**Background**
Rehabilitation hospitals retrain walking after stroke or spinal injury. Two or three therapists now hold the patient and move the legs by hand, and they tire within minutes. We need a gait trainer for adults: a treadmill with overhead body-weight support and a powered orthosis on each leg.

**Goals**
- Patients up to 135 kg, 1.55 to 1.80 m tall, 320 to 450 mm across the hips.
- Lift them from a wheelchair: hoist rated 160 kg, 0.7 m of lift.
- While they walk, bear up to 600 N of their weight, within 50 N either way as the trunk rises and falls 50 mm.
- Move limp legs: hip from 20° extension to 40° flexion, knee from 0 to 65°. Weak toes must not drag.
- Walking surface at least 1.4 m by 0.5 m, speeds up to 2.8 km/h, six hours a day.
- Wheelchair access, with 2,000 N on the way up. A therapist must reach the patient's left leg.

**Constraints**
- Indoors, under a 3.2 m ceiling. Floor space 4.2 m by 2.0 m while a patient walks, access included.
- At most 650 kg without the patient.
- 230 V single phase, 2,000 W.
- IEC 60601-1 and IEC 80601-2-78. The patient can stop everything. A power failure must not drop anyone, and staff must be able to lower the patient without power.
- Carries a 24 inch patient screen (VESA 100) and a 15 inch laptop.
- 60 machines a year, at a works cost of about 40,000 euros each.
- We are a medical equipment maker. We machine, weld, form sheet and tube, paint, sew and assemble. Regular suppliers cast, mould, extrude, forge, print and thermoform, and supply motion parts and electronics.

## Design

**Where the patient hangs**

The hoist sets the frame: 160 kg is 1,570 N. A portal over the belt would carry it with little bending, but puts a post on the therapist's side. One column at the rear right leaves the left side open. The hook then hangs 816 mm from the column's middle, a moment of 1,280 N m.

A free-standing column with feet 0.4 m ahead of its middle would have to weigh about 330 kg for a safety factor of two. That is half my mass limit. So I bolt the column to the treadmill's base with eight M12 bolts, through two 80 x 40 x 3 beams, and turn it 45° so that the hook falls over the belt's centre, inside the feet. The patient's weight now steadies the machine.

The four uprights are 40 x 40 x 2 tube, 182 mm apart in the boom's direction. The moment puts 1,280/0.182/2 = 3.5 kN in each, or 12 MPa. The boom is two tubes of 50 x 100 x 2: 1,570 N x 0.68 m over 31 cm³ is 34 MPa.

**A steady pull**

A 600 N counterweight is 61 kg. With the trunk moving ±25 mm at 1.5 steps a second, it sees 2.2 m/s² and adds ±135 N. A pair of steel springs weighs under 4 kg, so I use springs.

The rope runs from a winch in the column, under a moving sheave, over two fixed ones and down to the hanger. Two springs of 2.3 N/mm pull the moving sheave down. The sheave halves both force and movement, so the hanger feels 4.6/4 = 1.15 N/mm, or ±29 N over ±25 mm. Plain bushes in the three sheaves, at a friction of 0.1, would add 37 N and miss the 50 N, so each sheave runs on two ball bearings. A ball screw stretches the springs. At its rated 1,430 N the rope carries 715 N.

The winch drum has a 34 mm rope radius: 1,570 N needs 53 N m, and the actuator is rated at 67. Its power-off brake holds 150 N m. A handle behind the column frees the brake by hand, and a centrifugal brake then limits the descent to 20 rpm, about 70 mm/s.

**The walking surface**

A belt sliding on a board at a friction of 0.25 costs 330 N under 135 kg. The foot's braking push adds about 265 N. The geared 1,000 W motor is rated to give 42 N m on an 89 mm radius, 470 N, so a sliding belt would take it past its rating at every step, and wear all day. I use slats on two toothed belts, each riding on a row of 57 ball-bearing rollers.

Each slat spans 518 mm between the roller rows. With the whole patient on one slat the moment is 172 N m. A plain 47 x 6 bar would see 610 MPa. A T with a 30 mm web sees 128 MPa, and 6061-T6 yields at 240; its fatigue life is to be worked out. We need 4,380 slats a year, enough to pay for an extrusion die.

The deck ends up 300 mm high. A 1:12 ramp would be 3.7 m long and the machine 5.8 m. On one of 1,665 mm, at 10.5°, patient and chair, 160 kg, would need 290 N of push. So the ramp takes the length that the floor space leaves: 2,065 mm at 8.45°, for 230 N and still two helpers. With 2,000 N on one 40 x 40 x 3 cross rib, through wheels 600 mm apart, the rib sees about 27 MPa.

**Getting the orthoses out of the way**

The wheelchair comes from behind, where the orthoses' support must stand. A plain hinge on the column fails: in its first 20° it carries the right hip unit 360 mm sideways, through the patient. So the gate carries the orthoses on a second pivot, and a steering link turns them as it swings. In the first 20° they go back about 150 mm and drift under 10 mm sideways. Then they pass between the handrail posts and park beside the ramp. An index pin holds the gate shut, ajar or open.

The pelvis must rise and fall, so a parallelogram with 450 mm links carries both legs. Hip height runs from 700 to 1,065 mm above the belt. Carrier and legs put about 237 N m on the links. A gas spring of roughly 2,400 N on a 100 mm arm balances that, and its valve trims it. A handwheel turns a right- and left-hand screw that sets the hips from 290 to 500 mm between pads and locks itself.

**Swinging a limp leg**

The heaviest leg is about 22 kg with its centre 0.38 m below the hip. The orthosis adds some 11 kg at 0.4 m. Together they need 125 N m times the sine of the angle: 88 N m at 45°.

A strain wave drive at each joint would do it, but a unit of the winch's size is over 115 mm long, stands out beside the leg, weighs 4.6 kg and costs most of all the choices. Four of them don't suit the price. Instead, all four joints use the same actuator: a 200 W servo motor, a 1:1 toothed belt and a ball screw of 5 mm lead. It lies level behind the hip, and along the front of the thigh for the knee. It pushes 2π x 0.64 x 0.9/0.005 = 720 N rated and 2,150 N peak.

At the hip the arm varies from 50 to 70 mm. At 45° flexion it is 61 mm, so 131 N m peak is there for the 88. At the knee it is at least 43 mm, giving 31 N m rated. A level shank needs about 30: 8.2 kg of leg at 0.27 m and 4 kg of orthosis at 0.2 m. The hip works from 25° extension to 45° flexion, the knee from 0 to 75°, and steel stop pins end the travel 1 to 4° beyond.

The thigh bar is 16 x 28 in 7075-T6. The hip's highest driven torque, 150 N m, gives 73 MPa at an index hole; a stop in mid-swing, 210 N m, gives 102. The alloy yields near 500. Aluminium keeps the legs light to balance and swing. A load cell in each rod shows how much the patient helps.

Powered ankles would add two axes. Instead, two 1 N/mm springs carry a sling under each forefoot; a 2 kg foot stretches them 10 mm.

**Building sixty a year**

Base, column and gate are sawn tube and laser-cut plate, welded. The leg plates are milled from plate: at 120 of each a year a casting pattern doesn't pay, and the bearing seats need machining anyway. The leg, gate tower and treadmill side covers are thermoformed ABS, 3 mm thick, with 1.5° draft and large edge radii. Injection tools would never be earned back. Column covers are flat and bent sheet.

A two-axis drive sits in each hip housing, so only one trunk of 48 V, 24 V and bus crosses the gate's hinge. Motor and sensor cables stay on their own leg, with a loop from hip to thigh.

Mains passes an isolation transformer. Each handrail carries a mushroom stop. Either one opens two channels, and each channel drops its own contactor. The brakes' supply runs through both contactors, so the brakes fall in whatever the drives do. Relays in the leg drives short the leg motors whenever the 48 V is off, so that the legs sink instead of dropping.

Assembly starts with the welded base, rollers, shafts and slats. Then come column, unloader, winch, boom and electrics, then gate and carrier. The legs arrive as bench-built units, then rails, vest and screen. Side and foot covers go on last and come off first for service. The slat belts tighten by jack screws at the rear shaft.

**Check against the brief**

- Patient height: met. By usual body proportions, thighs are 380 to 441 mm and shanks 381 to 443; the settings are 350 to 470 and 350 to 480. Hip width is met. The vest closes on girths up to 1,250 mm; whether that is enough for the heaviest patients is to be tested.
- Hoist: met, 53 of 67 N m, with 835 mm of travel.
- Unloading: 715 N, met. The springs stay within ±29 N, and the sheaves' ball bearings, at a friction of 0.002, add under 1 N. That leaves 20 N for their seals, the guides and the rope's stiffness; the 50 N is to be tested. At the pelvis it is missed: carrier and legs, 54 kg on the links, follow the trunk and at 2.2 m/s² add ±119 N, or ±90 N after the springs' opposite 29. They must be lighter or driven.
- Joint ranges: met. Torque: met at the motors' peak, 131 N m for 88 at the hip and 92 for 30 at the knee. At 45° the hip's rated torque is 44 N m, half of the static 88, so heating over a session is to be worked out and tested.
- Toe clearance: to be tested with patients.
- Belt: width and speed met, 600 mm and 3.2 km/h. Of its 1,545 mm, 1,316 lie on rollers, so the 1.4 m isn't shown yet: how far it dips in the 115 mm between the last rollers and each shaft is to be worked out from the belts' tension and tested. Six-hour duty: to be tested.
- Wheelchair access: 636 mm is free between the handrails' flanges, enough for narrow chairs; missed for the wider ones that the heaviest patients may need. Both handrail feet must move out 90 mm, on wider frame flanges; the column's corner then leaves 780 mm. Grips and stop buttons move out too, so the shortest patients' reach to them is to be tested. Ramp load: the ribs carry it, at 27 MPa against about 65 beside a weld in 6063-T6; the 4 mm plate between them and at the ramp's foot is to be tested. Left-side access: met, under the handrail, 762 mm above the deck at its lowest.
- Space: met, 4.15 by 1.69 m and 2.84 m high; 1.78 m wide once the handrails are changed. The parked orthoses need clear floor beside the ramp.
- Mass: estimated at 500 to 600 kg, to be weighed.
- Power: the belt needs about 420 W at full speed, the leg motors 800 W and the controls 170 W. That leaves room for losses within 2,000 W; to be measured.
- Standards, stops and lowering without power: provided for, to be tested, but a stop doesn't yet hold the belt: missed.
- Screen and laptop: met, with a VESA 100 plate and a 480 by 255 mm tray for a 360 by 245 mm laptop.
- Volume: met without hard tooling beyond the slat die and forming tools. Cost: not costed, which must be done before release. The shared leg actuator and formed covers serve it.

Some weak spots stay open. The ramp is steep and a chair can run back on it, so two helpers must hold the chair; the buyer must be asked whether that will do, or a chair winch is needed. I estimate 6 to 7 mm of sway at the boom's tip under full load. Clearances are tight: about 30 mm as the gate passes the posts, and 13 mm from leg to handrail sleeve at the widest hips, a trap for hands that the handrails' move opens to 103 mm. Beyond 460 mm hip width the grips must be set low. The legs and the belt have no brakes, so staff can move them unpowered, but when power goes or a stop is pressed the legs sink and the belt can roll on. At 45° the leg's 88 N m turn the hip motor back with 1.03 N m. If its windings lose 35 W at the rated 0.64 N m, which is my estimate, the shorted motor then turns at 88 rad/s and the hip sinks at 66° a second, slower further down; this is to be tested. A stop in mid-swing brakes harder: by the same sum, a hip moving at 120° a second meets up to 210 N m at the 70 mm arm, more than the actuator's own peak of 150. The motor then gives 2.16 N m, above its peak of 1.9, so this braking must be limited. Whether patient and motor bear what is left is to be tested. The belt motor needs a power-off brake with a hand release.

**Open points**

The model that follows has none of these changes yet. They hold up its release, and this is to be worked out:

- Belt brake: its size, room and wiring, a hand release that staff can reach, and a stop gentle enough for someone walking.
- Handrail feet: the wider flanges and their ribs, the deck covers, the stop buttons' cables and the grips' clearance from the thighs.
- Carrier and legs: less mass, or a drive for the float.
- Leg stop: softer braking that still slows a sinking leg.

design.py (build123d, millimetres) builds the pieces and their assembly, and ends with product, the parts list, where each made piece names the folder of its shop programs. Its other words: bodies: what moves as one, the first standing still; joins: how the copies of a body hold; joints: a tree, each at 0 in the pose drawn; stops: copies that meet at the end of a range; loops: pins that close a linkage; couples: gears, screws, belts and cables; springs: their two ends; cables: drawn only; order: each copy with the way it comes from, and how far; show: about six seconds of the product at work; carries: the load of its use; yearly: how many are made in a year; spec: the ratings, loads, sizes and flows of such a product; drives: what moves each axis; tools: tool points with their payload; harnesses: wires and cables with their ends, holds and runs, cut to length. Part 1 of 7:

FILE: design.py
"""Gait rehabilitation trainer: slat treadmill, weight-support column, swing gate and two powered leg orthoses.

The patient walks toward -y, with the left hand toward +x.
"""
from contextlib import contextmanager
from functools import cache
from math import asin, atan2, cos, degrees, hypot, pi, radians, sin, tan

from build123d import *


def polar(radius, angle, centre=(0, 0)):
    return centre[0] + radius * cos(radians(angle)), centre[1] + radius * sin(radians(angle))


def circle_of(count, radius, first=0, centre=(0, 0)):
    return [polar(radius, first + 360 * k / count, centre) for k in range(count)]


def grid(firsts, seconds):
    return [(a, b) for a in firsts for b in seconds]


YEARLY = 60
S235, DC01, C45, STAINLESS, SHAFTING = "mild steel S235", "steel DC01", "steel C45", "stainless steel 304", "hardened shaft steel"
ALLOY_STEEL = "alloy steel 42CrMo4"
AL6061, AL6063, AL7075, AL5052 = "aluminium 6061-T6", "aluminium 6063-T6", "aluminium 7075-T6", "aluminium 5052-H32"
WHITE, WHITE_ABS, SILVER, BLACK, WEBBING = "#e6e9e5 paint", "#f1f3f4 plastic", "aluminium", "black plastic", "#18191c fabric"
CLEAR = {3: 3.4, 4: 4.5, 5: 5.5, 6: 6.6, 8: 9, 10: 11, 12: 13.5}  # clearance holes, ISO 273
PITCH = {3: 0.5, 4: 0.7, 5: 0.8, 6: 1, 8: 1.25, 10: 1.5, 12: 1.75}
CAP_HEAD = {3: 5.5, 4: 7, 5: 8.5, 6: 10, 8: 13, 10: 16, 12: 18}  # ISO 4762
BUTTON_HEAD = {4: 7.6, 5: 9.5, 6: 10.5, 8: 14}  # ISO 7380
NUT_FLATS = {4: 7, 5: 8, 6: 10, 8: 13, 12: 18}
X, Y, Z = Vector(1, 0, 0), Vector(0, 1, 0), Vector(0, 0, 1)
CUT = Mode.SUBTRACT
CENTRE = ((0, 0),)
PRESS, DOWEL_HOLE, RIVET_HOLE, RIVET_HEAD = 0.05, 9.97, 7, 8
LOCKED = ", thread lock"

# Treadmill
DECK, BELT_HALF, SLATS, SLAT_PITCH, SLAT_WIDTH = 300, 300, 73, 50, 47
TREAD, SLAT_FLANGE, SLAT_WEB, SLAT_WEB_HALF, SLAT_RUN_OUT = 6, 6, 30, 246, 5.5
WHEEL_TEETH, WHEEL_D, CARRIER_BELT, CARRIER_X = 56, 176, 8, 272  # T10 pitch
SHAFT_Z = DECK - TREAD - SLAT_FLANGE - CARRIER_BELT - WHEEL_D / 2
WRAP = WHEEL_TEETH * 10 / 2
SHAFT_SPAN = SLATS * SLAT_PITCH / 2 - WRAP
FRONT_Y = -780
REAR_Y = FRONT_Y + SHAFT_SPAN
BASE_TUBE, BASE_X, BASE_TOP, BASE_FRONT, BASE_REAR = (80, 40, 3), 320, 70, -1120, 980
FRAME_X, FRAME_T, FRAME_FLANGE, FRAME_FRONT, FRAME_REAR = 306, 6, 405, -860, 880
FRAME_WINDOWS = [(-690, -430), (-280, 30)]
FRAME_TIES = {"belt motor": (-1, grid((150, -80, -290), (234,))), "screen": (-1, grid((150, -120, -400, -700), (95,))),
              "right": (-1, [(180, 272), (20, 272)]), "left": (1, [(180, 272), (20, 272), (220, 90), (490, 120)])}
STOP_PLUG_AT = (100, 272)  # under each side cover
CROSS_TUBE, CROSS_Y = (60, 60, 3), (-350, 100, 550)
BASE_BEAM_Y = (180, 505)  # opposite the two bridge beams
ROLLER_D, ROLLER_PITCH, RAIL_X, RAIL_SCREW_Y, RAIL_SCREW_DROP = 22, 23.5, 272, (-624, -260, 0, 260, 624), 17
ROLLER_Y = [ROLLER_PITCH * k for k in range(-28, 29)]  # two rollers lie under each end of a slat
ROLLER_Z = SHAFT_Z + WHEEL_D / 2 - ROLLER_D / 2
RAIL_Y = (FRONT_Y + REAR_Y) / 2
RAIL_SCREWS = [(RAIL_Y + y, ROLLER_Z - RAIL_SCREW_DROP) for y in RAIL_SCREW_Y]
RETURN_D, RETURN_BOSS = 60, 20
RETURN_ROLLERS = grid((RAIL_Y - 380, RAIL_Y + 20, RAIL_Y + 420), (2 * SHAFT_Z - DECK - RETURN_D / 2,))
UNIT_BOLTS = (SHAFT_Z - 37.5, SHAFT_Z + 37.5)  # flange unit UFL005
DRIVE_SPAN, DRIVE_X, MOTOR_PULLEY_D, SHAFT_PULLEY_D = 239.5, 346, 59.7, 90.3  # HTD 8M, 24 and 36 teeth
BELT_MOTOR = (FRONT_Y + DRIVE_SPAN, SHAFT_Z)
GEARHEAD_BOLTS = circle_of(4, 50, 45)
SLAT_TAKE_UP, DRIVE_TAKE_UP = 4, 2  # each way, in slots
GUARD_Y, GUARD_HALF, GUARD_DEEP, GUARD_SCREWS = (-838, -495), 56, 80, grid((-700, -610), (SHAFT_Z,))
FEET = grid((-395, 395), (-520, 800))
COVER_WALL, THINNING, WALL_OVER, SEAM, DRAFT = 3, 0.25, 0.15, 0.3, 1.5
SIDE_IN, SIDE_OUT, SIDE_EDGE, SIDE_NOSE, SKIRT_Z, BRIDGE_Y = 304, 442, 35, 160, 82, 200
SIDE_SCREWS = [(370, -735), (392, -765), (348, -765), (360, 170)]
DECK_SCREWS = [(385, 225), (360, 245), (345, 640), (329, 622)]
NOSE_HALF, NOSE_TOP, NOSE_T, FRONT_PLATE = 450, 285, 2, 12
NOSE_PATH = [(-972, 240), (-972, NOSE_TOP), (-1105, NOSE_TOP), (-1155, 130), (-1155, 60)]
NOSE_SCREWS, FRONT_POST_Y = grid((-BASE_X, BASE_X), (255,)), -994
FRONT_TIES = grid((-180, 180), (-1080,))
SILL_T, SILL_PACKER, SILL_SCREWS = 6, 5, grid((360,), (785, 855))  # the sill starts over the rear shaft, 5 above the treads
SILL_TOP = DECK + SILL_PACKER + SILL_T
RAMP_HALF, RAMP_Y, RAMP_TOP, RAMP_SLOPE, RAMP_LENGTH, RAMP_T = 440, 891, SILL_TOP - 3, 8.45, 2065, 4
RAMP_RIB, RAMP_RIBS, RAMP_LUG = (40, 40, 3), (40, 320, 600, 880, 1160, 1440, 1720), (940, 50)
RAMP = Pos(0, RAMP_Y, RAMP_TOP) * Rot(-RAMP_SLOPE, 0, 0)
POST_X, POST_Y, POLE_AT = 373, 368, (388, -1032)
FLANGE_SCREWS = [polar(44, a) for a in (55, 125, 235, 305)]

# Column. Its frame starts at the inner front corner: x toward the patient, y along the inner face.
COLUMN = Pos(-621, 378, 0) * Rot(0, 0, -45)
COLUMN_U, COLUMN_V, PANEL = 225, 350, 1.5
MID_U, MID_V = -COLUMN_U / 2, COLUMN_V / 2
UPRIGHT = (40, 40, 2)
CORNER = PANEL + UPRIGHT[0] / 2
UPRIGHT_U, UPRIGHT_V = (CORNER - COLUMN_U, -CORNER), (CORNER, COLUMN_V - CORNER)
BAY = COLUMN_U / 2 - PANEL - UPRIGHT[0]  # half the room between the uprights
SEAM_Z, HEAD_Z, COLUMN_TOP, HEAD_TOP = 1810, 2255, 2660, 2840
FOOT_U, FOOT_LOW, FOOT_HIGH = -420, 500, 565
FOOT_SCREWS = [(-390, 472), (-253, 525), (-390, 112), (-253, 112)]
FOOT_BAR_Z, COLUMN_FEET = (135, 470), grid((-385,), (80, 270))
FACE_SCREW_Z, INNER_SCREW_Z, UPPER_SCREW_Z, OUTER_SCREW_Z = (350, 850, 1350, 1843, 2091), (540, 1060, 1600), (1860, 2280), (600, 1060, 1600, 2200)
HEAD_SCREW_Z, CHASSIS_SCREW_Z, PLINTH_SCREW_Z, PLINTH_TOP = (2275, 2620), (96, 530), (115, 620), 684
BEAM_V, BEAM_END, BEAM_REACH = (60, 290), -135, (-BASE_X - BASE_TUBE[0] / 2 - COLUMN.position.X) * 2 ** 0.5
COLUMN_BOLTS = grid((-115, -70, 40, 120, 200), BEAM_V[:1]) + grid((-115, -70, 25), BEAM_V[1:])
BRIDGE_SCREWS, BRIDGE_POST = grid((22, 219), (115,)), (27, 33)
RATING_AT, RATING_HALF, EQUALISER_AT = (-157, 243), 48, (-175, 183)
RATING_RIVETS = grid((6 - RATING_HALF, RATING_HALF - 6), (6 - RATING_HALF, RATING_HALF - 6))
DISPLAY_AT, KNOB_AT, LOCK_AT, SWITCH_AT, GROMMET_AT, INLET_AT = (-112, 1488), (-86, 1565), (-160, 1716), (-113, 1401), (-106, 704), (-160, 156)
LACING_AT, TIE_U, TIE_PITCH, TIE_Z = (-378, 325), -211, 14, (560, 900, 1240, 1520, 1790, 2150, 2500)
FLOAT_SLOT_V, PRELOAD_SLOT_V = 185, 86
# Weight support
LOW_SHELF, HIGH_SHELF, SHELF_T = 440, 1850, 10
ROD_V, SPRING_V, CARRIAGE, COLLAR, COLLAR_SCREW = 110, 65, 30, 13, (12, 6.5)
PRELOAD_Z, PRELOAD_TRAVEL, FLOAT_Z, FLOAT_TRAVEL = 800, (-165, 165), 1570, (-65, 45)
SPRING_WIRE, SPRING_D, SPRING_COILS, SPRING_FREE = 5.5, 42, 82, 525
SPRING_SEAT = CARRIAGE / 2 + 22
SPRING_FITTED = FLOAT_Z - PRELOAD_Z - 2 * SPRING_SEAT
ROPE, SHEAVE_R, SHEAVE_HIGH, DRUM_R, WINCH_Z = 6, 50, 72, 34, 2050
WINCH_U = MID_U - SHEAVE_R + DRUM_R
WINCH_BOLTS, DRUM_BOLTS = circle_of(8, 54, 22.5), circle_of(8, 24)
SERVO_BOLTS = circle_of(4, 35, 45)  # servo flange 60: four holes on a circle of 70
SHEAVE_SCREWS = grid((-10, 10), (-17, 17))
GROOVE_SEAT, GROOVE_DEPTH, GROOVE_ANGLE = 3.2, 9, 45
SHEAVE_RIM = SHEAVE_R - ROPE / 2 + GROOVE_DEPTH
KEEPER_T, KEEPER_FLAT, KEEPER_SCREW_R = 3, 6, 18
BOOM_TUBE, BOOM_GAP, HOOK_U, BOOM_END = (50, 100, 2), 65, 703, 760
BOOM_Z = COLUMN_TOP + 24
BOOM_BOLTS = grid((-160, -105), (25, 62, 288, 325))
HEAD_U = 395
HEAD_PATH = [(35, 2320), (HEAD_U, BOOM_Z - 4), (HEAD_U, HEAD_TOP), (-COLUMN_U - 2, HEAD_TOP), (-COLUMN_U - 2, HEAD_Z)]
BOOM_COVER_SCREWS, CHIN_SCREWS = grid((HEAD_U + 45, 720), (BOOM_Z + 50,)), grid((HEAD_U + 25,), (MID_V - BOOM_GAP, MID_V + BOOM_GAP))
DRUM_WIDTH, RELEASE_PIVOT, RELEASE_REACH, RELEASE_PULL = 62, -123, 48, 10
SENSOR_V, SENSOR_WAY, TRAVEL_SENSOR, LIMIT_SWITCH, BOOM_TIES = 147, (-190, 152), (0, -45), (32, -22), (-90, 230, 560)
HINGE_U, HINGE_V, HINGE_Z, HINGE_T = -470, 585, (700, 1485), 15  # the faces of the brackets between which the gate hangs
HINGE_ROOT = (MID_U - BAY - HINGE_U, MID_U + BAY - HINGE_U, COLUMN_V - 40 - HINGE_V)  # between the rear uprights, from the gate's axis
HINGE_TIE, HINGE_TIE_WAY, REAR_SCREW_Z = (150, 330), -36, (1530,)  # the tie's foot and head, from the gate's axis
LATCH_R, LATCH_TURN, LATCH_SET, GATE_AJAR, GATE_OPEN, GATE_PLAY = 100, 180, 16.5, 20, 175, 1
LATCH_CAP, GATE_STOP_D = (40, 20), 16
BRACKET_Z, BRACKET_V = (905, 1212), -35

# Gate and pelvis carrier
GATE_AXIS = (COLUMN * Pos(HINGE_U, HINGE_V)).position
# The gate and a steering link below it make a four-bar that carries the tower. The orthoses first back straight off the patient,
# pass between the handrails' posts, and only then turn aside.
STILE_AT, GATE_ARM_Z, GATE_EYE = (-120, 970), (765, 1420), 30
STEER_PIVOT, STEER_PIN = (-120, 105), (-185, 1130)  # on the latch bracket, from the gate's axis, and on the stile's crank
STEER_AXIS = tuple((COLUMN * Pos(HINGE_U, HINGE_V) * Pos(*STEER_PIVOT)).position)[:2]
STEER_LINK = hypot(STEER_PIN[0] - STEER_AXIS[0], STEER_PIN[1] - STEER_AXIS[1])
GATE_HEADING = degrees(atan2(STILE_AT[1] - GATE_AXIS.Y, STILE_AT[0] - GATE_AXIS.X))
GATE_REACH = hypot(STILE_AT[0] - GATE_AXIS.X, STILE_AT[1] - GATE_AXIS.Y)
GATE_POST, GATE_ARM, GATE_STILE, GATE_CAP, BUSH_FLANGE = (50, 50, 5), (40, 50, 5), (50, 5), 15, 2.5
STILE_ENDS = (GATE_ARM_Z[0] + GATE_ARM[1] / 2 + BUSH_FLANGE, GATE_ARM_Z[1] - GATE_ARM[1] / 2 - BUSH_FLANGE - GATE_PLAY)
TOWER_PAD_Z = (STILE_ENDS[0] + GATE_CAP / 2, STILE_ENDS[1] - GATE_CAP / 2)
TOWER_PAD_Y, TOWER_PAD_T, GATE_BOLTS = (1000, 1108), 12, grid((1015, 1093), (-22, 22))
LATCH_WAYS = [GATE_HEADING + 45 + LATCH_TURN + turn for turn in (0, GATE_AJAR, GATE_OPEN)]  # in the column's frame
LATCH_FLANK = 90 - degrees(asin((LATCH_CAP[0] - LATCH_CAP[1]) / LATCH_R))
GATE_STOPS = [polar(LATCH_CAP[1] + GATE_STOP_D / 2, way + s * LATCH_FLANK, polar(LATCH_R, way)) for s, way in zip((-1, 1), LATCH_WAYS[::2])]
TOWER_BOLTS = [(y, z + pad) for y, z in GATE_BOLTS for pad in TOWER_PAD_Z]
TOWER = [(1160, 650, 25), (895, 650, 25), (895, 830, 25), (945, 860, 15), (945, 1548, 70), (1160, 1548, 25)]
TOWER_HALF, TOWER_EDGE, TOWER_SCREWS = 69, 12, [(1125, 1490), (1010, 1510), (1050, 1110), (1120, 710), (985, 710)]
CHEEK_IN, CHEEK_T = 29, 12
CHEEK_OUT = CHEEK_IN + CHEEK_T
LINK, LINK_RISE, LINK_SWING, LINK_HALF, LINK_GAP, LINK_HUB = 450, 6, (-32, 16), 26, 280, 66  # the hips go from 700 to 1065 above the belt
PIVOTS = [(1010, 1460), (1010, 1460 - LINK_GAP)]
CARRIER_PIVOTS = [polar(LINK, 180 - LINK_RISE, pivot) for pivot in PIVOTS]
TAIL_STOPS = [polar(s * 30, 90 - LINK_RISE - swing, polar(75, -LINK_RISE - swing, PIVOTS[0])) for s, swing in zip((1, -1), LINK_SWING)]
TOWER_SPACERS = TAIL_STOPS + [(1120, 1110), (980, 830), (1120, 830)]
PIN_SEATS = (16.05, 16.5)  # the upper pin locates the left plate, the lower has room for the scatter of their distance
GAS_FOOT, GAS_ARM = (980, 1365), 400  # on the upper stop the pins are the spring's free length apart
SECTOR_R, SECTOR_STEP, FLOAT_LOCK_TRAVEL = 90, 8, 10  # the float locks at seven heights
FLOAT_LOCK_AT = polar(SECTOR_R, -LINK_RISE, PIVOTS[1])
CARRIER = Pos(0, 425, 1388)  # the middle of the width screw
WIDTH_ROD_Z, WIDTH_HALF, WIDTH_TRAVEL, SLIDE_X, SLIDE_HALF = (-53, 53), 190, (-58, 47), 118, 25  # 290 to 500 between the hip pads
WOUND_IN = -35  # where the slides stand while the gate swings
BACK_SCREWS = grid((-WIDTH_HALF - 7.5, WIDTH_HALF + 7.5), (-64, -27, 27, 64)) + grid((-15, 15), (-27, 27))
LUG_SCREWS = grid((-35, 35), (-60, 0, 60))
PAD_ARM_Z, BACK_PAD_Y, RING_SEAT = 100, 120, 6.2
PAD_ARM, PAD_ARM_LENGTH, PAD_STEP, PAD_SCREWS, PAD_STUD = (20, 40), 320, 15, grid((0,), (0, -65, -125)), 32
PAD_PLATE_Y = BACK_PAD_Y + 25 - CARRIER.position.Y
PELVIS_HALF, PELVIS_DROP = (165, 146), 167
PELVIS_SCREWS = grid((-45, 45), (-PELVIS_DROP,))

# Orthoses. A link is drawn upright, with its joint's axis along x through the origin and forward toward -y.
SIDES = (("right", -1, "-x"), ("left", 1, "+x"))
LEG_X, HIP_Y, HIP_Z, THIGH, SHANK = 270, 20, 1245, 410, 440
THIGH_RANGE, SHANK_RANGE, LENGTH_STEP = (350, 470), (350, 480), 10
HIP_RANGE, KNEE_RANGE = (-25, 45), (0, 75)
POSE = {"right": (11, 56), "left": (23, 12)}  # flexion of hip and knee
FOLDED = {f"{side} {joint}": angle - drawn for side in POSE for joint, angle, drawn in zip(("hip", "knee"), (-14, KNEE_RANGE[1]), POSE[side])}
HANGING = {f"{side} {joint}": -drawn for side in POSE for joint, drawn in zip(("hip", "knee"), POSE[side])}
LIMB_OFFSET = 150  # from the orthosis to the middle of the patient's leg
PLATE_IN, PLATE_OUT, BAR_HALF, HUB_R = 31, 45, 8, 22
HIP_LEVER, KNEE_LEVER = polar(70, -75), polar(55, 143)
HIP_ANCHOR, KNEE_ANCHOR = (153, -62), (-46, 141)
HIP_STOPS, KNEE_STOPS = [polar(35, 90 + a) for a in (-58, 58)], [(-20.8, -44)]
HIP_MOUNT_Z, HIP_BLOCK_Y = 15, 300
HIP_ARM_Z = HIP_Z + HIP_MOUNT_Z - CARRIER.position.Z
HIP_ARM_BOLTS = grid((0,), (HIP_ARM_Z - 18, HIP_ARM_Z + 18))
LEG_BOLTS = grid((CARRIER.position.Y - HIP_Y,), (HIP_MOUNT_Z - 18, HIP_MOUNT_Z + 18))
PIN_END, MAGNET_SEAT = 42, 41.5  # the encoder's magnet stands proud of the steel pin, which would short its field
ENCODER_LEAD, HIP_TIE, GUIDE_TIE = (0, 27), (236, -74), (20, 12)
HIP_BLOCK_SCREWS = grid((315, 355), (HIP_MOUNT_Z - 18, HIP_MOUNT_Z + 18))
LEG_DRIVE_AT, LEG_DRIVE_SCREWS = (315, -55), grid((-40, 40), (0,))
GUIDE_Z, GUIDE_Y, THIGH_BAR_Y, THIGH_LOCK_Z = (138, 228), (-9, 41), (2, 30), 195
GUIDE_SCREWS = grid((0, 30), (172, 216))
HIP_DOWELS, GUIDE_DOWELS, LEAD_IN = grid((310, 358), (HIP_MOUNT_Z,)), grid((15,), (172, 216)), 0.5
THIGH_LOCK, THIGH_LOCK_TRAVEL = (sum(THIGH_BAR_Y) / 2, THIGH_LOCK_Z), 6
CALF_DROP, ANKLE_RISE, LIFTER_DROP, LIFTER_REACH, LIFTER_R = 150, 140, 108, 205, 7
LIFTER_OFFSET = 130  # from the orthosis to the middle of the foot's sling
LIFTER_SCREWS = grid((-7, 7), (-LIFTER_DROP,))
THIGH_CUFF, CALF_CUFF, ANKLE_CUFF = (80, 75), (55, 70), (45, 70)  # radius inside the pad as drawn, height; the bands close on larger and smaller limbs
THIGH_CUFF_Z, CUFF_ROD, THIGH_ROD, BAND, SHELL, PILE, CUFF_PAD, CUFF_FLAT, SHELL_WRAP = 132, 16, 20, 3, 2, 0.5, 10, 18, 40
CUFF_SLEEVE, SLEEVE_ENDS, SLEEVE_LEVER = (20, 20, 2), (-20, 58), 44  # from the cuff's middle, which is set 115 to 205 from the orthosis
# Rods, levers and lifter arm lie inboard of the shank bar, so that the leg passes the handrail's sleeve at the widest hips
CUFF_ROD_X, CLAMP_X, CLAMP_HALF, LIFTER_X = -24, (-38, 13), 17, -BAR_HALF - 3
TONGUE, TONGUE_END = (28, 16), 150  # the thigh cuff is set fore and aft on it
TONGUE_LOW, TONGUE_WEB, TONGUE_ROOT = 100, 10, 8.5  # a web drops the tongue, so that the shortest thigh's cuff passes under the hip cover
TONGUE_Z = TONGUE_LOW + TONGUE[1] / 2
CUFF_BACK = CUFF_PAD + BAND + SHELL + CUFF_SLEEVE[0] / 2
THIGH_ROD_Y = THIGH_CUFF[0] + CUFF_PAD + BAND + SHELL + THIGH_ROD / 2
ROD_INDEX, CUFF_STUD = 3, 16  # a lever's tip enters one of a row of holes in its rod, so deep
COVER_HALF, COVER_EDGE, BOSS_D, BOSS_H = PLATE_OUT + COVER_WALL, 14, 82, 7
THIGH_COVER = [(56, -70, 58), (-145, -70, 85), (-178, 250, 62), (56, 250, 30)]
THIGH_FACE, THIGH_SHOULDER = [(45, -58, 46), (-118, -58, 66), (-142, 231, 42), (45, 231, 14)], 30
HIP_COVER = [(-60, 62, 58), (-60, -57, 48), (128, -57, 36), (132, -112, 17), (385, -112, 25), (385, 62, 20)]  # cut away over the shortest thigh's cover
THIGH_COVER_SCREWS, HIP_COVER_SCREWS = [(-12, 60), (-62, 118), (-32, 180)], [(70, 25), (250, 25), (215, -75)]
HIP_PANEL, HIP_PANEL_HIGH = (268, 364, -88, 40, 12), 3
HIP_PAD_D, HIP_PAD_T = 110, 12
# Leg actuator, drawn along z about its trunnion
MOTOR_Y, NUT_PULLEY_D, DECK_Z, FORK, CELL = -62.5, 46.6, 34, 54, 20
NUT_BEARING_SEAT, JOINT_BEARING_SEAT = 46.99, 39.99
HOUSING_SCREWS = grid((-23.5, 23.5), (-23.5, 23.5))
MOTOR_SCREWS, MOTOR_TAKE_UP, MOTOR_FLANGE, NUT_FLOOR = [(x, y + MOTOR_Y) for x, y in SERVO_BOLTS], 1.5, 10, 4.5  # the take-up is each way

# Handrails
SLEEVE, SLEEVE_TOP, POST_TUBE, POST_BEND = (60, 5), 725, (50, 5), 75
CRANK_ANGLE, CRANK, CRANK_Z, POST_LENGTH = 50, 125, -322, 790
RAIL_LOWEST, RAIL_HIGHEST, RAIL_STEP, LOCK_Z, BOSS_FOOT, BOSS_TOP, LOCK_SEAT = 1130, 1380, 50, 685, 25.5, 41, 58.5
SLEEVE_BORE, INDEX_TRAVEL, LOCK_HOLE, LOCK_MOUTH = 50.3, 12, 12.2, 14.5
HUB_D, HUB_SEAT, HUB_SCREWS = 66, -28, grid((0,), (-40, -58, -76))
POST_PATH = [(0, 0, -POST_LENGTH), (0, 0, CRANK_Z), (CRANK, 0, CRANK_Z + CRANK / tan(radians(CRANK_ANGLE))), (CRANK, 0, HUB_SEAT)]
# The cranks point forward and outward, so the grips lie ahead of the thighs' sweep at every height
RAIL_SET = {"right": (1180, 218, 265), "left": (1230, 308, 273)}  # height as set, heading of the crank, heading of the arm
LOCK_HEADING = {"right": 99, "left": 81}
RAIL_ARM, COPE_FROM, RAIL_REACH, RAIL_DROP, STOP_AT = (40, 60, 3), 27, 575, 38, 530
GRIP_TUBE, GRIP_D, GRIP_BEND, GRIP_ANGLE, GRIP_RISE, GRIP_LENGTH = (28, 3), 42, 60, 75, 18, 300
# Screen
POLE_TUBE, POLE_TOP, POLE_SLEEVE, POLE_SLEEVE_TOP, POLE_SCREW_Z, POLE_OUTLET = (42.4, 2), 2026, (65, 11), 782, (400, 671, 712), 1700
POLE_WAY = 30  # passes the video cable's plug
ELBOW_AT, SCREEN_HEAD_AT, LOWER_ARM_Z, UPPER_ARM_Z, SCREEN_ARM_T = (140, -1195), (-150, -1195), 1835, 1920, 34
LOWER_ARM, UPPER_ARM = hypot(POLE_AT[0] - ELBOW_AT[0], POLE_AT[1] - ELBOW_AT[1]), ELBOW_AT[0] - SCREEN_HEAD_AT[0]
VESA, VESA_AT, VESA_HEAD_SCREWS, VESA_BOSS = grid((-50, 50), (-50, 50)), (-178, -1130, 1955), grid((18, 38), (14,)), 8  # VESA 100
# Laptop
TRAY_TILT, BRACKET_TUBE, TRAY_RIB = 14, (40, 4), (20, 20, 2)
TRAY = Pos(-915, 300, 1062) * Rot(0, -TRAY_TILT, 0)
TRAY_STUB_AT, TRAY_ARM_Z = (-1020, 260), 960
TRAY_STUB = TRAY.position.Z - (TRAY.position.X - TRAY_STUB_AT[0]) * tan(radians(TRAY_TILT)) - 2 / cos(radians(TRAY_TILT)) - TRAY_ARM_Z - SCREEN_ARM_T
BRACKET_AT = tuple((COLUMN * Pos(MID_U, BRACKET_V)).position)[:2]
TRAY_ARM = hypot(BRACKET_AT[0] - TRAY_STUB_AT[0], BRACKET_AT[1] - TRAY_STUB_AT[1])
CONTROL_AT, CONTROL_SCREWS = (-950, TRAY.position.Y - 285, 1032), grid((-18, 18), (-8,))
# Hanger and vest
HANGER_Z, HANGER_EYE, HANGER_HALF, HOIST_TRAVEL = 2305, 55, 185, (-185, 650)
SWIVEL_PINS, THIMBLE_TOP, STRIKER_Z, STRIKER_T = (0, 70), 115.4, 116, 3  # above the hanger's eye
ROPE_Y = (COLUMN * Pos(HOOK_U, MID_V)).position.Y
VEST_Z, VEST_HALF, VEST_R, VEST_T, VEST_BELT_Z = (1335, 1570), (150, 105), 65, 4, (1365, 1425, 1485, 1540)
HOOK_LENGTH, RISER_LEAN, RISER_T, ADJUSTER_DROP, GROIN_X, GROIN_BUCKLE_Z = 85, 7, 2, 85, (-46, 46), -75
HOOK_Y, VEST_GAP, VEST_BUCKLE_X, BELT_TAIL_Y = VEST_HALF[1] - RISER_T - 4, 20, 52, 40

# Electrics in the column's foot: middle (along the inner face, height), then width, height and depth
CHASSIS_U = PANEL - COLUMN_U - 2
DRIVE_V = {"preload": 200, "belt": 243, "winch": 287}
# The motor supply blows from end to end, and has 55 free below it and 85 above.
CABINET = {"Motor supply": ([(31, 285)], (41, 295, 127)), "Controller": ([(93, 171)], (70, 130, 90)), "Fuse block": ([(155, 165)], (40, 118, 76)),
           "Servo drive": (grid(DRIVE_V.values(), (165,)), (34, 118, 76)), "Control supply": ([(319, 330)], (40, 110, 110)),
           "Circuit breaker": ([(75, 470)], (36, 85, 70)), "Mains filter": ([(120, 470)], (45, 85, 45)), "Contactor": (grid((162, 199), (470,)), (36, 78, 86))}
CONTROL_FUSES_AT, CONTROL_FUSES, CONTROL_FUSE_Z = (326, 190), (30, 100, 60), (130, 250)
EARTH_STUDS, BOND_Z, TOOTHED_WASHER, STUD_FLANGE, EARTH_NUT, EARTH_RING = grid((120, 145), (402,)), 330, 0.6, 1, 4.7, 0.8
STUD_FOOT, TAB_LIFT, TAB_LENGTH = 13, 4, 10
# Each cover's earth tab, then its mate on the column's frame: the way the face looks, its level and the place on it
EARTH_TABS = {"Foot hood-1": (("+x", FOOT_U + PANEL, (290, 270)), "Lacing bar-1", ("-x", LACING_AT[0] - 3, (315, LACING_AT[1] - 7))),
              "Foot panel-1": (("+y", PANEL, (-364, 240)), "Foot frame-1", ("+y", PANEL + 5, (-400, 240))),
              "Foot panel-2": (("-y", COLUMN_V - PANEL, (-364, 240)), "Foot frame-2", ("-y", COLUMN_V - PANEL - 5, (-400, 240))),
              "Rear plinth-1": (("-y", COLUMN_V - PANEL, (-140, 600)), "Right upright-2", ("+x", MID_U - BAY, (UPRIGHT_V[1], 600))),
              "Hinge panel-1": (("-y", COLUMN_V - PANEL, (-140, 1250)), "Right upright-2", ("+x", MID_U - BAY, (UPRIGHT_V[1], 1250))),
              "Outer panel-1": (("+x", PANEL - COLUMN_U, (260, 780)), "Right upright-2", ("-y", UPRIGHT_V[1] - 20, (-216, 780))),
              "Inner panel-1": (("-x", -PANEL, (265, 1250)), "Left upright-2", ("-y", UPRIGHT_V[1] - 20, (UPRIGHT_U[1], 1250)))}
BOARD_AT, BOARD_SIZE, BOARD_HOLES, BOARD_LIFT = (279, 465), (120, 80), grid((-55, 55), (-35, 35)), 8
BOARD_SOCKETS = {"J1": (-38, 30), "J2": (8, -30), "J3": (-14, -30), "J4": (38, 30), "J5": (37, -30), "J6": (48, 4)}
BOARD_SIGNALS = {"ENABLE": "white", "RESET": "yellow", "READY_A": "green", "READY_B": "blue", "RELEASED": "grey", "0V": "black"}
TRUNK_EXIT, TRUNK_D, MOUNT = (-165, 1540), 12.5, 4.5

# Free lengths of each harness, from hold to hold; wires that are dressed by hand are cut to their way
CUT_LIST = {
    "Mains cord": [400],
    "Preload motor": [160],
    "Winch motor": [300, 355, 355, 290, 280, 190],
    "Trunk": [290, 355, 355, 440, 210, 485, 825],
    "Laptop": [320, 865],
    "Hand control": [335, 1225],
    "Belt motor": [795, 240, 220, 585],
    "Screen": [800, 905, 280, 290, 310, 665, 375, 1955, 405, 395, 360],
    "Right stop lead": [1370, 750, 50],
    "Right stop": [50, 1085],
    "Left stop lead": [1370, 700, 50],
    "Left stop": [50, 405, 305, 1305],
    "Right leg supply": [675],
    "Right hip": [175, 43, 245, 180],
    "Right knee": [47, 490, 235, 43, 220, 295],
    "Left leg supply": [675],
    "Left hip": [175, 43, 245, 180],
    "Left knee": [47, 490, 235, 43, 220, 290],
    "Panel": [335, 355, 355, 0, 0, 0],
    "Hoist sensors": [360, 355, 355, 290, 280, 375, 365, 325, 295, 175, 340, 340, 230],
}


# ---------------------------------------------------------------- features
# A feature runs along "x", "y" or "z" from lo to hi; its points are given on the other two axes, in the order x, y, z.


def spot(axis, level, point):
    a, b = point
    return Vector({"x": (level, a, b), "y": (a, level, b), "z": (a, b, level)}[axis])


def start_plane(axis, lo, hi):
    return {"x": Plane.YZ.offset(min(lo, hi)), "y": Plane.XZ.offset(-max(lo, hi)), "z": Plane.XY.offset(min(lo, hi))}[axis]


def oblong(a0, a1, b0, b1, radius=0):
    return [(a0, b0, radius), (a1, b0, radius), (a1, b1, radius), (a0, b1, radius)]


def outline(corners):
    """A sketch through corners (a, b) or (a, b, radius)."""
    points, runs = [Vector(c[0], c[1]) for c in corners], []
    for k, here in enumerate(points):
        radius = corners[k][2] if len(corners[k]) > 2 else 0
        back, ahead = (points[k - 1] - here).normalized(), (points[(k + 1) % len(points)] - here).normalized()
        half = radians(back.get_angle(ahead)) / 2
        crown = here + (back + ahead).normalized() * (radius / sin(half) - radius) if radius else here
        runs.append((here + back * (radius / tan(half)), crown, here + ahead * (radius / tan(half))))
    with BuildSketch(mode=Mode.PRIVATE) as sketch:
        with BuildLine():
            for k, (first, crown, last) in enumerate(runs):
                if (first - runs[k - 1][2]).length > 1e-5:
                    Line(runs[k - 1][2], first)
                if (last - first).length > 1e-5:
                    ThreePointArc(first, crown, last)
        make_face()
    return sketch.sketch


def prism(corners, axis, lo, hi, mode=Mode.ADD):
    plane = start_plane(axis, lo, hi)
    extrude(plane * outline(corners), amount=abs(hi - lo), dir=plane.z_dir, mode=mode)


def block(x0, x1, y0, y1, z0, z1, mode=Mode.ADD):
    with Locations(((x0 + x1) / 2, (y0 + y1) / 2, (z0 + z1) / 2)):
        Box(abs(x1 - x0), abs(y1 - y0), abs(z1 - z0), mode=mode)


def rounds(d, axis, lo, hi, at=CENTRE, mode=Mode.ADD):
    turn = {"x": (0, 90, 0), "y": (90, 0, 0), "z": (0, 0, 0)}[axis]
    with Locations(*[spot(axis, (lo + hi) / 2, point) for point in at]):
        Cylinder(d / 2, abs(hi - lo), rotation=turn, mode=mode)


def holes(d, axis, lo, hi, at=CENTRE):
    rounds(d, axis, lo, hi, at, CUT)


def counterbores(thread, axis, mouth, far, at):
    """Clearance holes whose cap heads lie just under the face at mouth."""
    holes(CLEAR[thread], axis, mouth, far, at)
    holes(CAP_HEAD[thread] + 1, axis, mouth, mouth + (thread + 0.5) * (1 if far > mouth else -1), at)


def lead_ins(d, way, face, at=CENTRE):
    """Chamfers at the mouths of holes in a face."""
    with Locations(*facing(way, face, at)):
        Cone(d / 2, d / 2 + LEAD_IN, LEAD_IN, align=(Align.CENTER, Align.CENTER, Align.MAX), mode=CUT)


def rivet_holes(way, face, at):
    """For rivet nuts whose heads lie flush in a tube's wall."""
    with Locations(*facing(way, face, at)):
        CounterSinkHole(RIVET_HOLE / 2, RIVET_HEAD / 2, depth=5, counter_sink_angle=90)


def turned(profile, mode=Mode.ADD):
    """A profile of (diameter, z) corners, revolved about z."""
    revolve(Plane.XZ * outline([(c[0] / 2, *c[1:]) for c in profile]), Axis.Z, mode=mode)


def folded(path, thickness, radius):
    """The corners of a bent section: path is one face, the stock lies to its left; a third number is that bend's inside radius."""
    points, near, far = [Vector(p[0], p[1]) for p in path], [], []
    ways = [(b - a).normalized() for a, b in zip(points, points[1:])]
    for k, here in enumerate(points):
        before, after = ways[max(k - 1, 0)], ways[min(k, len(ways) - 1)]
        across = here + Z.cross(before + after) * (thickness / (1 + before.dot(after)))
        inside = path[k][2] if len(path[k]) > 2 else radius
        radii = (0, 0) if k in (0, len(ways)) else (inside + thickness, inside) if before.cross(after).Z > 0 else (inside, inside + thickness)
        near.append((here.X, here.Y, radii[0]))
        far.append((across.X, across.Y, radii[1]))
    return near + far[::-1]


def box_tube(section, axis, lo, hi):
    a, b, wall = section
    prism(oblong(-a / 2, a / 2, -b / 2, b / 2, 1.5 * wall), axis, lo, hi)
    prism(oblong(wall - a / 2, a / 2 - wall, wall - b / 2, b / 2 - wall, 0.5 * wall), axis, lo, hi, CUT)


def ring(bore, outside, lo, hi):
    turned([(bore, lo), (outside, lo), (outside, hi), (bore, hi)])


def hexagon(flats, lo, hi, mode=Mode.ADD):
    prism(circle_of(6, flats / 2 / cos(pi / 6)), "z", lo, hi, mode)


def hull(r1, r2, centre):
    """A sketch round two circles: r1 at the origin, r2 at centre."""
    way, lean = degrees(atan2(centre[1], centre[0])), 90 - degrees(asin((r1 - r2) / hypot(*centre)))
    with BuildSketch(mode=Mode.PRIVATE) as sketch:
        with BuildLine():
            ThreePointArc(polar(r1, way + lean), polar(r1, way + 180), polar(r1, way - lean))
            Line(polar(r1, way - lean), polar(r2, way - lean, centre))
            ThreePointArc(polar(r2, way - lean, centre), polar(r2, way, centre), polar(r2, way + lean, centre))
            Line(polar(r2, way + lean, centre), polar(r1, way + lean))
        make_face()
    return sketch.sketch


def toothed(teeth, outside, lo, hi):
    """The rim of a timing pulley."""
    step, depth = 360 / teeth, 0.3 * pi * outside / teeth
    prism([polar(outside / 2 - sunk, step * (k + part)) for k in range(teeth) for part, sunk in ((-0.2, 0), (0.2, 0), (0.32, depth), (0.68, depth))], "z", lo, hi)


def dish(corners, depth, edge, inset, side):
    """A drafted pan on an outline in y and z, from x = 0 to side * depth, with a round edge; inset gives its inside."""
    with BuildSketch(Plane.YZ, mode=Mode.PRIVATE) as rim:
        add(outline(corners))
        offset(amount=-max(inset, THINNING))
    with BuildPart(mode=Mode.PRIVATE) as pan:
        extrude(rim.sketch, amount=side * (depth - inset), taper=DRAFT)
        fillet(pan.faces().sort_by(Axis.X)[-1 if side > 0 else 0].edges(), edge - inset)
    return pan.part


# ---------------------------------------------------------------- parts list
pieces = {}


def listed(**entry):
    def enter(make):
        folder = make.__name__.removeprefix("make_")
        pieces[folder.replace("_", " ").capitalize()] = entry if "bought" in entry else {"folder": folder, **entry}
        return cache(make)
    return enter


def made(material, finish, **more):
    return listed(material=material, finish=finish, **more)


def bought(what, material="steel", finish="zinc steel", **more):
    return listed(bought=what, material=material, finish=finish, **more)


def thread(male, d, axis, lo, hi, at=CENTRE, pitch=None):
    return [{"male": male, "d": d, "pitch": pitch or PITCH[d], "from": list(spot(axis, lo, p)), "to": list(spot(axis, hi, p))} for p in at]


@cache
def make_fastener(name):
    """Screws, nuts and dowels to their standards."""
    standard, size = name.split()
    d, length = (*map(int, size.lstrip("M").split("x")), 0)[:2]
    tip = min(0.12 * d, 0.6)
    shank = [(d, tip - length), (d - 2 * tip, -length), (0, -length)]
    with BuildPart() as part:
        if standard == "ISO4762":
            turned([(0, d), (0.9 * CAP_HEAD[d], d), (CAP_HEAD[d], 0.9 * d), (CAP_HEAD[d], 0), (d, 0), *shank])
            hexagon(0.8 * d, 0.45 * d, d, CUT)
        elif standard == "ISO7380":
            turned([(0, 0.55 * d), (0.8 * d, 0.55 * d), (0.9 * BUTTON_HEAD[d], 0.22 * d), (BUTTON_HEAD[d], 0.08 * d), (BUTTON_HEAD[d], 0), (d, 0), *shank])
            hexagon(0.6 * d, 0.15 * d, d, CUT)
        elif standard == "ISO10642":
            turned([(0, 0), (2.24 * d, 0), (d, -0.62 * d), *shank])
            hexagon(0.6 * d, -0.4 * d, 0, CUT)
        elif standard == "ISO4026":
            turned([(0, 0), (d, 0), *shank])
            hexagon(0.5 * d, -0.4 * d, 0, CUT)
        elif standard == "ISO2338":
            turned([(0, 0), (d - 1, 0), (d, 1), (d, length - 1), (d - 1, length), (0, length)])
        else:
            hexagon(NUT_FLATS[d], 0, {5: 4.7, 6: 5.2, 8: 6.8, 12: 10.8}[d])
            holes(d, "z", 0, d)
    return part.part


# ---------------------------------------------------------------- treadmill
@made(S235, WHITE)
def make_base_tube():
    with BuildPart() as part:
        box_tube(BASE_TUBE, "y", BASE_FRONT, BASE_REAR)
    return part.part


@made(S235, WHITE)
def make_base_beam():
    """Carries a bridge beam's bending moment on, under the belt, to the left base tube."""
    half = BASE_X - BASE_TUBE[0] / 2
    with BuildPart() as part:
        box_tube(BASE_TUBE, "x", -half, half)
        holes(6, "z", -20, 0)  # vent
    return part.part


def side_frame(s):
    """Web and top flange; s is 1 on the left, which carries the motor, and -1 on the right, which clears the column."""
    top, inner, outer = DECK - COVER_WALL, s * FRAME_X, s * (FRAME_X + FRAME_T)

    def slots(d, play, at):
        for y, z in at:
            prism(oblong(y - d / 2 - play, y + d / 2 + play, z - d / 2, z + d / 2, d / 2), "x", inner, outer, CUT)

    with BuildPart() as part:
        prism(folded([(s * FRAME_FLANGE, top), (inner, top), (inner, BASE_TOP)][::s], FRAME_T, 8), "y", FRAME_FRONT, FRAME_REAR)
        prism([(FRAME_FRONT, 225), (FRONT_Y - 45, 255), (FRONT_Y - 2, 255, 6), (FRONT_Y - 2, DECK), (FRAME_FRONT, DECK)], "x", inner, s * FRAME_FLANGE, CUT)
        for y0, y1 in ((FRAME_FRONT - 20, FRONT_Y + 17), (REAR_Y - 17, FRAME_REAR + 20)):  # the shafts slide in from the ends
            prism(oblong(y0, y1, SHAFT_Z - 17, SHAFT_Z + 17, 17), "x", inner, outer, CUT)
        holes(CLEAR[8], "x", inner, outer, grid((FRONT_Y,), UNIT_BOLTS))
        slots(CLEAR[8], SLAT_TAKE_UP, grid((REAR_Y,), UNIT_BOLTS))
        holes(CLEAR[8], "x", inner, outer, RAIL_SCREWS)
        holes(20, "x", inner, outer, grid(CROSS_Y, (SHAFT_Z,)))  # vents
        for y0, y1 in FRAME_WINDOWS[s > 0:]:
            prism(oblong(y0, y1, 110, 220, 30), "x", inner, outer, CUT)
        holes(5, "z", top - FRAME_T, top, [(s * x, y) for x, y in SIDE_SCREWS + DECK_SCREWS + SILL_SCREWS])
        holes(6, "z", top - FRAME_T, top, [(x + s * POST_X, POST_Y + y) for x, y in FLANGE_SCREWS])
        holes(24, "z", top - FRAME_T, top, [(s * POST_X, POST_Y)])
        if s > 0:
            holes(5, "x", inner, outer, GUARD_SCREWS)
            slots(80.4, DRIVE_TAKE_UP, [BELT_MOTOR])
            slots(CLEAR[6], DRIVE_TAKE_UP, [(BELT_MOTOR[0] + y, SHAFT_Z + z) for y, z in GEARHEAD_BOLTS])
        else:
            prism([(-410, 500), (-355, 560, 6), (-355, 650, 6), (-410, 705)], "z", top - FRAME_T, top, CUT)
    return part.part


@made(S235, WHITE)
def make_left_side_frame():
    return side_frame(1)


@made(S235, WHITE)
def make_right_side_frame():
    return side_frame(-1)


@made(S235, WHITE)
def make_cross_tube():
    with BuildPart() as part:
        box_tube(CROSS_TUBE, "x", -FRAME_X, FRAME_X)
    return part.part


@made(S235, WHITE)
def make_post_rib():  # two prop the frame's flange under each handrail
    top = DECK - COVER_WALL - FRAME_T
    with BuildPart() as part:
        prism([(0, BASE_TOP), (28, BASE_TOP), (28, 170, 30), (90, top - 16, 6), (90, top), (10, top), (0, top - 10)], "y", -FRAME_T / 2, FRAME_T / 2)
    return part.part


@made(S235, WHITE)
def make_jack_lug():  # its screw pushes the rear bearing back and tightens the slat belt
    with BuildPart() as part:
        block(0, 24, -7.5, 7.5, -15, 15)
        holes(8, "y", -7.5, 7.5, [(13, 0)])
    return part.part


@made(AL5052, SILVER)
def make_drive_guard():
    rim, face, (front, rear) = 9, GUARD_DEEP + PANEL, GUARD_Y
    with BuildPart() as part:
        prism(folded([(rim, -GUARD_HALF), (face, -GUARD_HALF), (face, GUARD_HALF), (rim, GUARD_HALF)], PANEL, 2), "y", front + 4, rear - 4)
        prism(folded([(rim, front), (face, front), (face, rear), (rim, rear)], PANEL, 2), "z", 4 - GUARD_HALF, GUARD_HALF - 4)
        holes(CLEAR[5], "x", GUARD_DEEP, face, [(y, 0) for y, _ in GUARD_SCREWS])
    return part.part


def standoff(length):
    with BuildPart() as part:
        hexagon(8, 0, length)
        rounds(5, "z", -8, 0)
        holes(5, "z", length - 12, length)
    return part.part


@bought("hexagon standoff M5 x 80, male and female", grams=33, threads=thread(True, 5, "z", 0, -8) + thread(False, 5, "z", 80, 68))
def make_guard_standoff():
    return standoff(GUARD_DEEP)


@bought("blind rivet nut M5, small countersunk head, sheet 0.5-3", grams=1.3, threads=thread(False, 5, "z", -5, -11))
def make_rivet_nut():  # as set; the bulge behind the wall is left off
    with BuildPart() as part:
        turned([(5.6, 0), (RIVET_HEAD, 0), (RIVET_HOLE, -0.5), (RIVET_HOLE, -11), (5, -11), (5, -5), (5.6, -5)])
    return part.part


@made(S235, WHITE)
def make_foot_lug():
    with BuildPart() as part:
        prism(oblong(-68, 25, -30, 30, 6), "z", 0, 12)
        holes(12, "z", 0, 12)
    return part.part


@made(S235, WHITE)
def make_ramp_lug():
    length = RAMP_HALF - RAMP_T - BASE_X - BASE_TUBE[0] / 2
    with BuildPart() as part:
        rounds(20, "z", -length, 0)
        holes(8, "z", -24, 0)
    return part.part


@made(S235, WHITE)
def make_front_post():
    with BuildPart() as part:
        box_tube(BASE_TUBE, "z", BASE_TOP, NOSE_TOP - NOSE_T - FRONT_PLATE)
        rivet_holes("+y", 20, [(0, NOSE_SCREWS[0][1]), (0, 100)])  # the lower one is a vent
    return part.part


@made(S235, WHITE)
def make_front_plate():
    with BuildPart() as part:
        prism(oblong(-440, 440, -1095, -978, 6), "z", -FRONT_PLATE, 0)
        holes(6, "z", -FRONT_PLATE, 0, [(POLE_AT[0] + x, POLE_AT[1] + y) for x, y in FLANGE_SCREWS])
        holes(30, "z", -FRONT_PLATE, 0, [POLE_AT])
        prism(oblong(-250, 250, -1065, -1008, 15), "z", -FRONT_PLATE, 0, CUT)
    return part.part


@bought("adjustable machine foot, stem M12 x 80, pad 60, 500 kg", finish=BLACK, grams=130, threads=thread(True, 12, "z", 30, 110))
def make_levelling_foot():
    with BuildPart() as part:
        turned([(0, 0), (60, 0), (60, 8), (44, 20), (18, 24), (18, 30), (12, 30), (12, 110), (0, 110)])
    return part.part


@made(AL6061, SILVER)
def make_roller_rail():
    with BuildPart() as part:
        block(-6, 6, ROLLER_Y[0] - 12, ROLLER_Y[-1] + 12, -28, 7)
        holes(8, "x", -6, 6, grid(ROLLER_Y, (0,)) + grid(RAIL_SCREW_Y, (-RAIL_SCREW_DROP,)))
    return part.part


@made(S235, WHITE)
def make_rail_spacer():
    with BuildPart() as part:
        ring(CLEAR[8], 25, RAIL_X + 6, FRAME_X)
    return part.part


@bought("track roller, sealed ball bearing 22 x 12 on an M8 stud, 3 kN, thread lock", finish="bright steel", grams=38, threads=thread(True, 8, "z", 0, -12))
def make_track_roller():
    with BuildPart() as part:
        turned([(0, -12), (8, -12), (8, 0), (13, 0), (13, 1), (ROLLER_D, 1), (ROLLER_D, 13), (0, 13)])
        hexagon(4, 9, 13, CUT)
    return part.part


@made(S235, WHITE)
def make_return_boss():
    with BuildPart() as part:
        ring(10, 22, 0, RETURN_BOSS)
    return part.part

@bought("ball bearing roller 60 x 25 with a polyurethane tyre, on an M10 stud, thread lock", finish="grey plastic", grams=150, threads=thread(True, 10, "z", 0, -14))
def make_return_roller():
    """Three a side carry the belt's lower run."""
    with BuildPart() as part:
        turned([(0, -14), (10, -14), (10, 0), (18, 0), (18, 3), (RETURN_D, 3, 2), (RETURN_D, 28, 2), (0, 28)])
        hexagon(6, 23, 28, CUT)
    return part.part


def belt_shaft(end, keys):
    with BuildPart() as part:
        turned([(0, -345), (23, -345), (25, -344), (25, -232), (30, -232), (30, 232), (25, 232), (25, end - 1), (23, end), (0, end)])
        for z in keys:  # keyways 8 x 4, DIN 6885
            prism(oblong(-4, 4, z - 16, z + 16, 4), "y", 8.5, 15, CUT)
    return part.part


@made(C45, "bright steel")
def make_front_shaft():
    return belt_shaft(DRIVE_X + 42, (-CARRIER_X, CARRIER_X, DRIVE_X + 20))


@made(C45, "bright steel")
def make_rear_shaft():
    return belt_shaft(345, (-CARRIER_X, CARRIER_X))


@bought("parallel key DIN 6885 A 8 x 7 x 32", finish="bright steel", grams=13)
def make_shaft_key():
    with BuildPart() as part:
        prism(oblong(-4.01, 4.01, -16, 16, 4.01), "y", 8.5, 15.5)
    return part.part


def keyed_pulley(teeth, outside, width, hub, flanges):
    with BuildPart() as part:
        toothed(teeth, outside, 0, width)
        rounds(45, "z", width, width + hub)
        for z in flanges:
            rounds(outside + 8, "z", z, z + 1.5)
        holes(25, "z", 0, width + hub)
        block(-4.02, 4.02, 0, 15.8, 0, width + hub, CUT)
        holes(6, "x", 0, -23, [(0, width + hub / 2)])
    return part.part


@bought("timing pulley T10, 56 teeth, 40 mm belt, one flange, bore 25, keyway", "aluminium", SILVER, grams=2700, threads=thread(False, 6, "x", -22.5, -12.5, [(0, 52)]))
def make_belt_wheel():
    return keyed_pulley(WHEEL_TEETH, WHEEL_D, 43, 18, [41.5])


@bought("timing pulley HTD 8M, 36 teeth, 20 mm belt, bore 25, keyway", "aluminium", SILVER, grams=420, threads=thread(False, 6, "x", -22.5, -12.5, [(0, 33)]))
def make_shaft_pulley():
    return keyed_pulley(36, SHAFT_PULLEY_D, 26, 14, [0, 24.5])


@bought("timing pulley HTD 8M, 24 teeth, 20 mm belt, bore 25, keyway", "aluminium", SILVER, grams=190, threads=thread(False, 6, "x", -22.5, -12.5, [(0, 33)]))
def make_gearhead_pulley():
    return keyed_pulley(24, MOTOR_PULLEY_D, 26, 14, [])  # no flanges: the belt slides on here


def belt(d1, d2, span, back, lo, hi):
    extrude(Plane.XY.offset(lo) * hull(d1 / 2 + back, d2 / 2 + back, (0, span)), amount=hi - lo, dir=Z)
    extrude(Plane.XY.offset(lo) * hull(d1 / 2, d2 / 2, (0, span)), amount=hi - lo, dir=Z, mode=CUT)


@bought("timing belt HTD 8M, 20 wide, endless, 720 long", "rubber", "black rubber", grams=85, flexible=True)
def make_drive_belt():
    with BuildPart() as part:
        belt(SHAFT_PULLEY_D, MOTOR_PULLEY_D, DRIVE_SPAN, 2.5, 3, 23)
    return part.part


def slat_seat(k):
    """Where slat k lies on the belts' backs, from the front shaft; its z points outward."""
    run = (k * SLAT_PITCH + 2) % (SLATS * SLAT_PITCH)
    lower, run = divmod(run, SHAFT_SPAN + WRAP)
    straight, wrapped = min(run, SHAFT_SPAN), max(run - SHAFT_SPAN, 0)
    return Pos(0, SHAFT_SPAN - straight if lower else straight, 0) * Rot(-180 * (lower + wrapped / WRAP), 0, 0) * Pos(0, 0, WHEEL_D / 2 + CARRIER_BELT)


BELT_NUTS = [Rot(0, -90, 0) * slat_seat(k) for k in range(SLATS)]


@bought("timing belt T10, 40 wide: 25 toothed and 15 ground smooth as a roller track, steel cords, 3650 long, closed by a pin joint, with M5 inserts at 50", "rubber", "black rubber", grams=1400, flexible=True,
        threads=[{"male": False, "d": 5, "pitch": 0.8, "from": list(at.position), "to": list((at * Pos(0, 0, -CARRIER_BELT)).position)} for at in BELT_NUTS])
def make_slat_belt():
    """The smooth track lies inboard, on the rollers; the teeth pass over the roller rail."""
    with BuildPart() as part:
        belt(WHEEL_D, WHEEL_D, SHAFT_SPAN, CARRIER_BELT, -20, 20)
        with Locations(*BELT_NUTS):
            Cylinder(2.5, 2 * CARRIER_BELT + 2, mode=CUT)
    return part.part


@made(AL6061, "black anodised aluminium")
def make_slat():
    half = SLAT_WIDTH / 2
    with BuildPart() as part:
        prism([(-half, 0), (-2, 0), (-2, -SLAT_WEB), (2, -SLAT_WEB), (2, 0), (half, 0), (half, SLAT_FLANGE), (-half, SLAT_FLANGE)], "x", -BELT_HALF, BELT_HALF)
        for s in (-1, 1):  # the web runs out into the flange beside the belts
            prism([(s * SLAT_WEB_HALF, 0, SLAT_RUN_OUT), (s * BELT_HALF, 0), (s * BELT_HALF, -SLAT_WEB), (s * (SLAT_WEB_HALF - SLAT_WEB), -SLAT_WEB)], "y", -3, 3, CUT)
        with Locations((-CARRIER_X, 0, SLAT_FLANGE), (CARRIER_X, 0, SLAT_FLANGE)):
            CounterSinkHole(CLEAR[5] / 2, 5.6, counter_sink_angle=90)
    return part.part


@made("rubber EPDM", "#66696a rubber")
def make_slat_tread():
    with BuildPart() as part:
        prism(oblong(-SLAT_WIDTH / 2, SLAT_WIDTH / 2, 0, TREAD), "x", -BELT_HALF, BELT_HALF)
        holes(5, "z", 0, TREAD, grid((-CARRIER_X, CARRIER_X), (0,)))  # a key reaches the slat's screws
    return part.part


FLANGE_UNIT = "oval flanged bearing unit UFL005, shaft 25, bolts 75 apart"


@bought(FLANGE_UNIT, "zinc", "grey steel", grams=170)
def make_bearing_unit_housing():
    with BuildPart() as part:
        for s in (-1, 1):
            extrude(hull(30, 10, (s * 37.5, 0)), amount=8, dir=Z)
        rounds(56, "z", 0, 18)
        holes(32, "z", 0, 18)
        holes(CLEAR[8], "z", 0, 8, grid((-37.5, 37.5), (0,)))
    return part.part


@bought(FLANGE_UNIT, finish="bright steel", grams=70)
def make_bearing_unit_inner_ring():
    with BuildPart() as part:
        turned([(24.98, 1), (32, 1), (32, 19), (38, 19), (38, 28), (24.98, 28)])
    return part.part


BELT_GEARMOTOR = "geared servo motor 48 V 1000 W with encoder and planetary gearbox 10:1, output 30 N m rated, 80 N m peak, 300 rpm"


@bought(BELT_GEARMOTOR, finish="black paint", grams=7200, threads=thread(False, 6, "z", 0, -14, GEARHEAD_BOLTS))
def make_belt_motor():
    with BuildPart() as part:
        prism(oblong(-45, 45, -45, 45, 8), "z", -100, 0)
        prism(oblong(-40, 40, -40, 40, 10), "z", -260, -100)
        rounds(80, "z", 0, 4)
        holes(25, "z", -30, 4)
        holes(6, "z", -14, 0, GEARHEAD_BOLTS)
    return part.part


@bought(BELT_GEARMOTOR, finish="bright steel", grams=420)
def make_belt_motor_shaft():
    key = DRIVE_X + 20 - FRAME_X
    with BuildPart() as part:
        rounds(25, "z", -30, key + 20)
        prism(oblong(-4, 4, key - 16, key + 16, 4), "y", 8.5, 15, CUT)
    return part.part


def side_pan(s, inset, margin=0):
    """margin: what is formed beyond the open sides, and trimmed off."""
    lean, top, nose, out = (DECK - SKIRT_Z) * tan(radians(DRAFT)), DECK - inset, FRONT_Y - SIDE_NOSE + inset, SIDE_OUT - inset
    with BuildPart(mode=Mode.PRIVATE) as pan:
        prism([(BRIDGE_Y + margin / 2, SKIRT_Z), (BRIDGE_Y + margin / 4, top), (nose, top, SIDE_NOSE - inset), (nose - lean, SKIRT_Z)], "x", 0, s * 500)
        prism([(s * (SIDE_IN - 2 * margin), SKIRT_Z), (s * (out + lean), SKIRT_Z), (s * out, DECK), (s * (SIDE_IN - margin), DECK)], "y", -1000, 1000, Mode.INTERSECT)
        flank = pan.faces().sort_by(Axis.X)[-1 if s > 0 else 0]
        fillet([e for e in flank.edges() if e.center().Z > SKIRT_Z + 1 and e.center().Y < BRIDGE_Y - 1], SIDE_EDGE - inset)
    return pan.part


def side_cover(s):
    with BuildPart() as part:
        add(side_pan(s, 0))
        add(side_pan(s, COVER_WALL), mode=CUT)
        holes(6.6, "z", DECK - 5, DECK, [(s * x, y) for x, y in SIDE_SCREWS])
    return part.part


@made("ABS", WHITE_ABS)
def make_left_side_cover():
    return side_cover(1)


@made("ABS", WHITE_ABS)
def make_right_side_cover():
    return side_cover(-1)


@made(AL5052, WHITE)
def make_left_deck_cover():
    skirt = SIDE_OUT + (DECK - SKIRT_Z) * tan(radians(DRAFT))
    with BuildPart() as part:
        prism(folded([(skirt, SKIRT_Z), (SIDE_OUT, DECK), (SIDE_IN, DECK)], COVER_WALL, SIDE_EDGE - COVER_WALL), "y", BRIDGE_Y + 1, FRAME_REAR)
        holes(6.6, "z", DECK - 5, DECK, DECK_SCREWS + SILL_SCREWS)
        holes(8, "z", DECK - 5, DECK, [(POST_X + x, POST_Y + y) for x, y in FLANGE_SCREWS])
        holes(24, "z", DECK - 5, DECK, [(POST_X, POST_Y)])
    return part.part
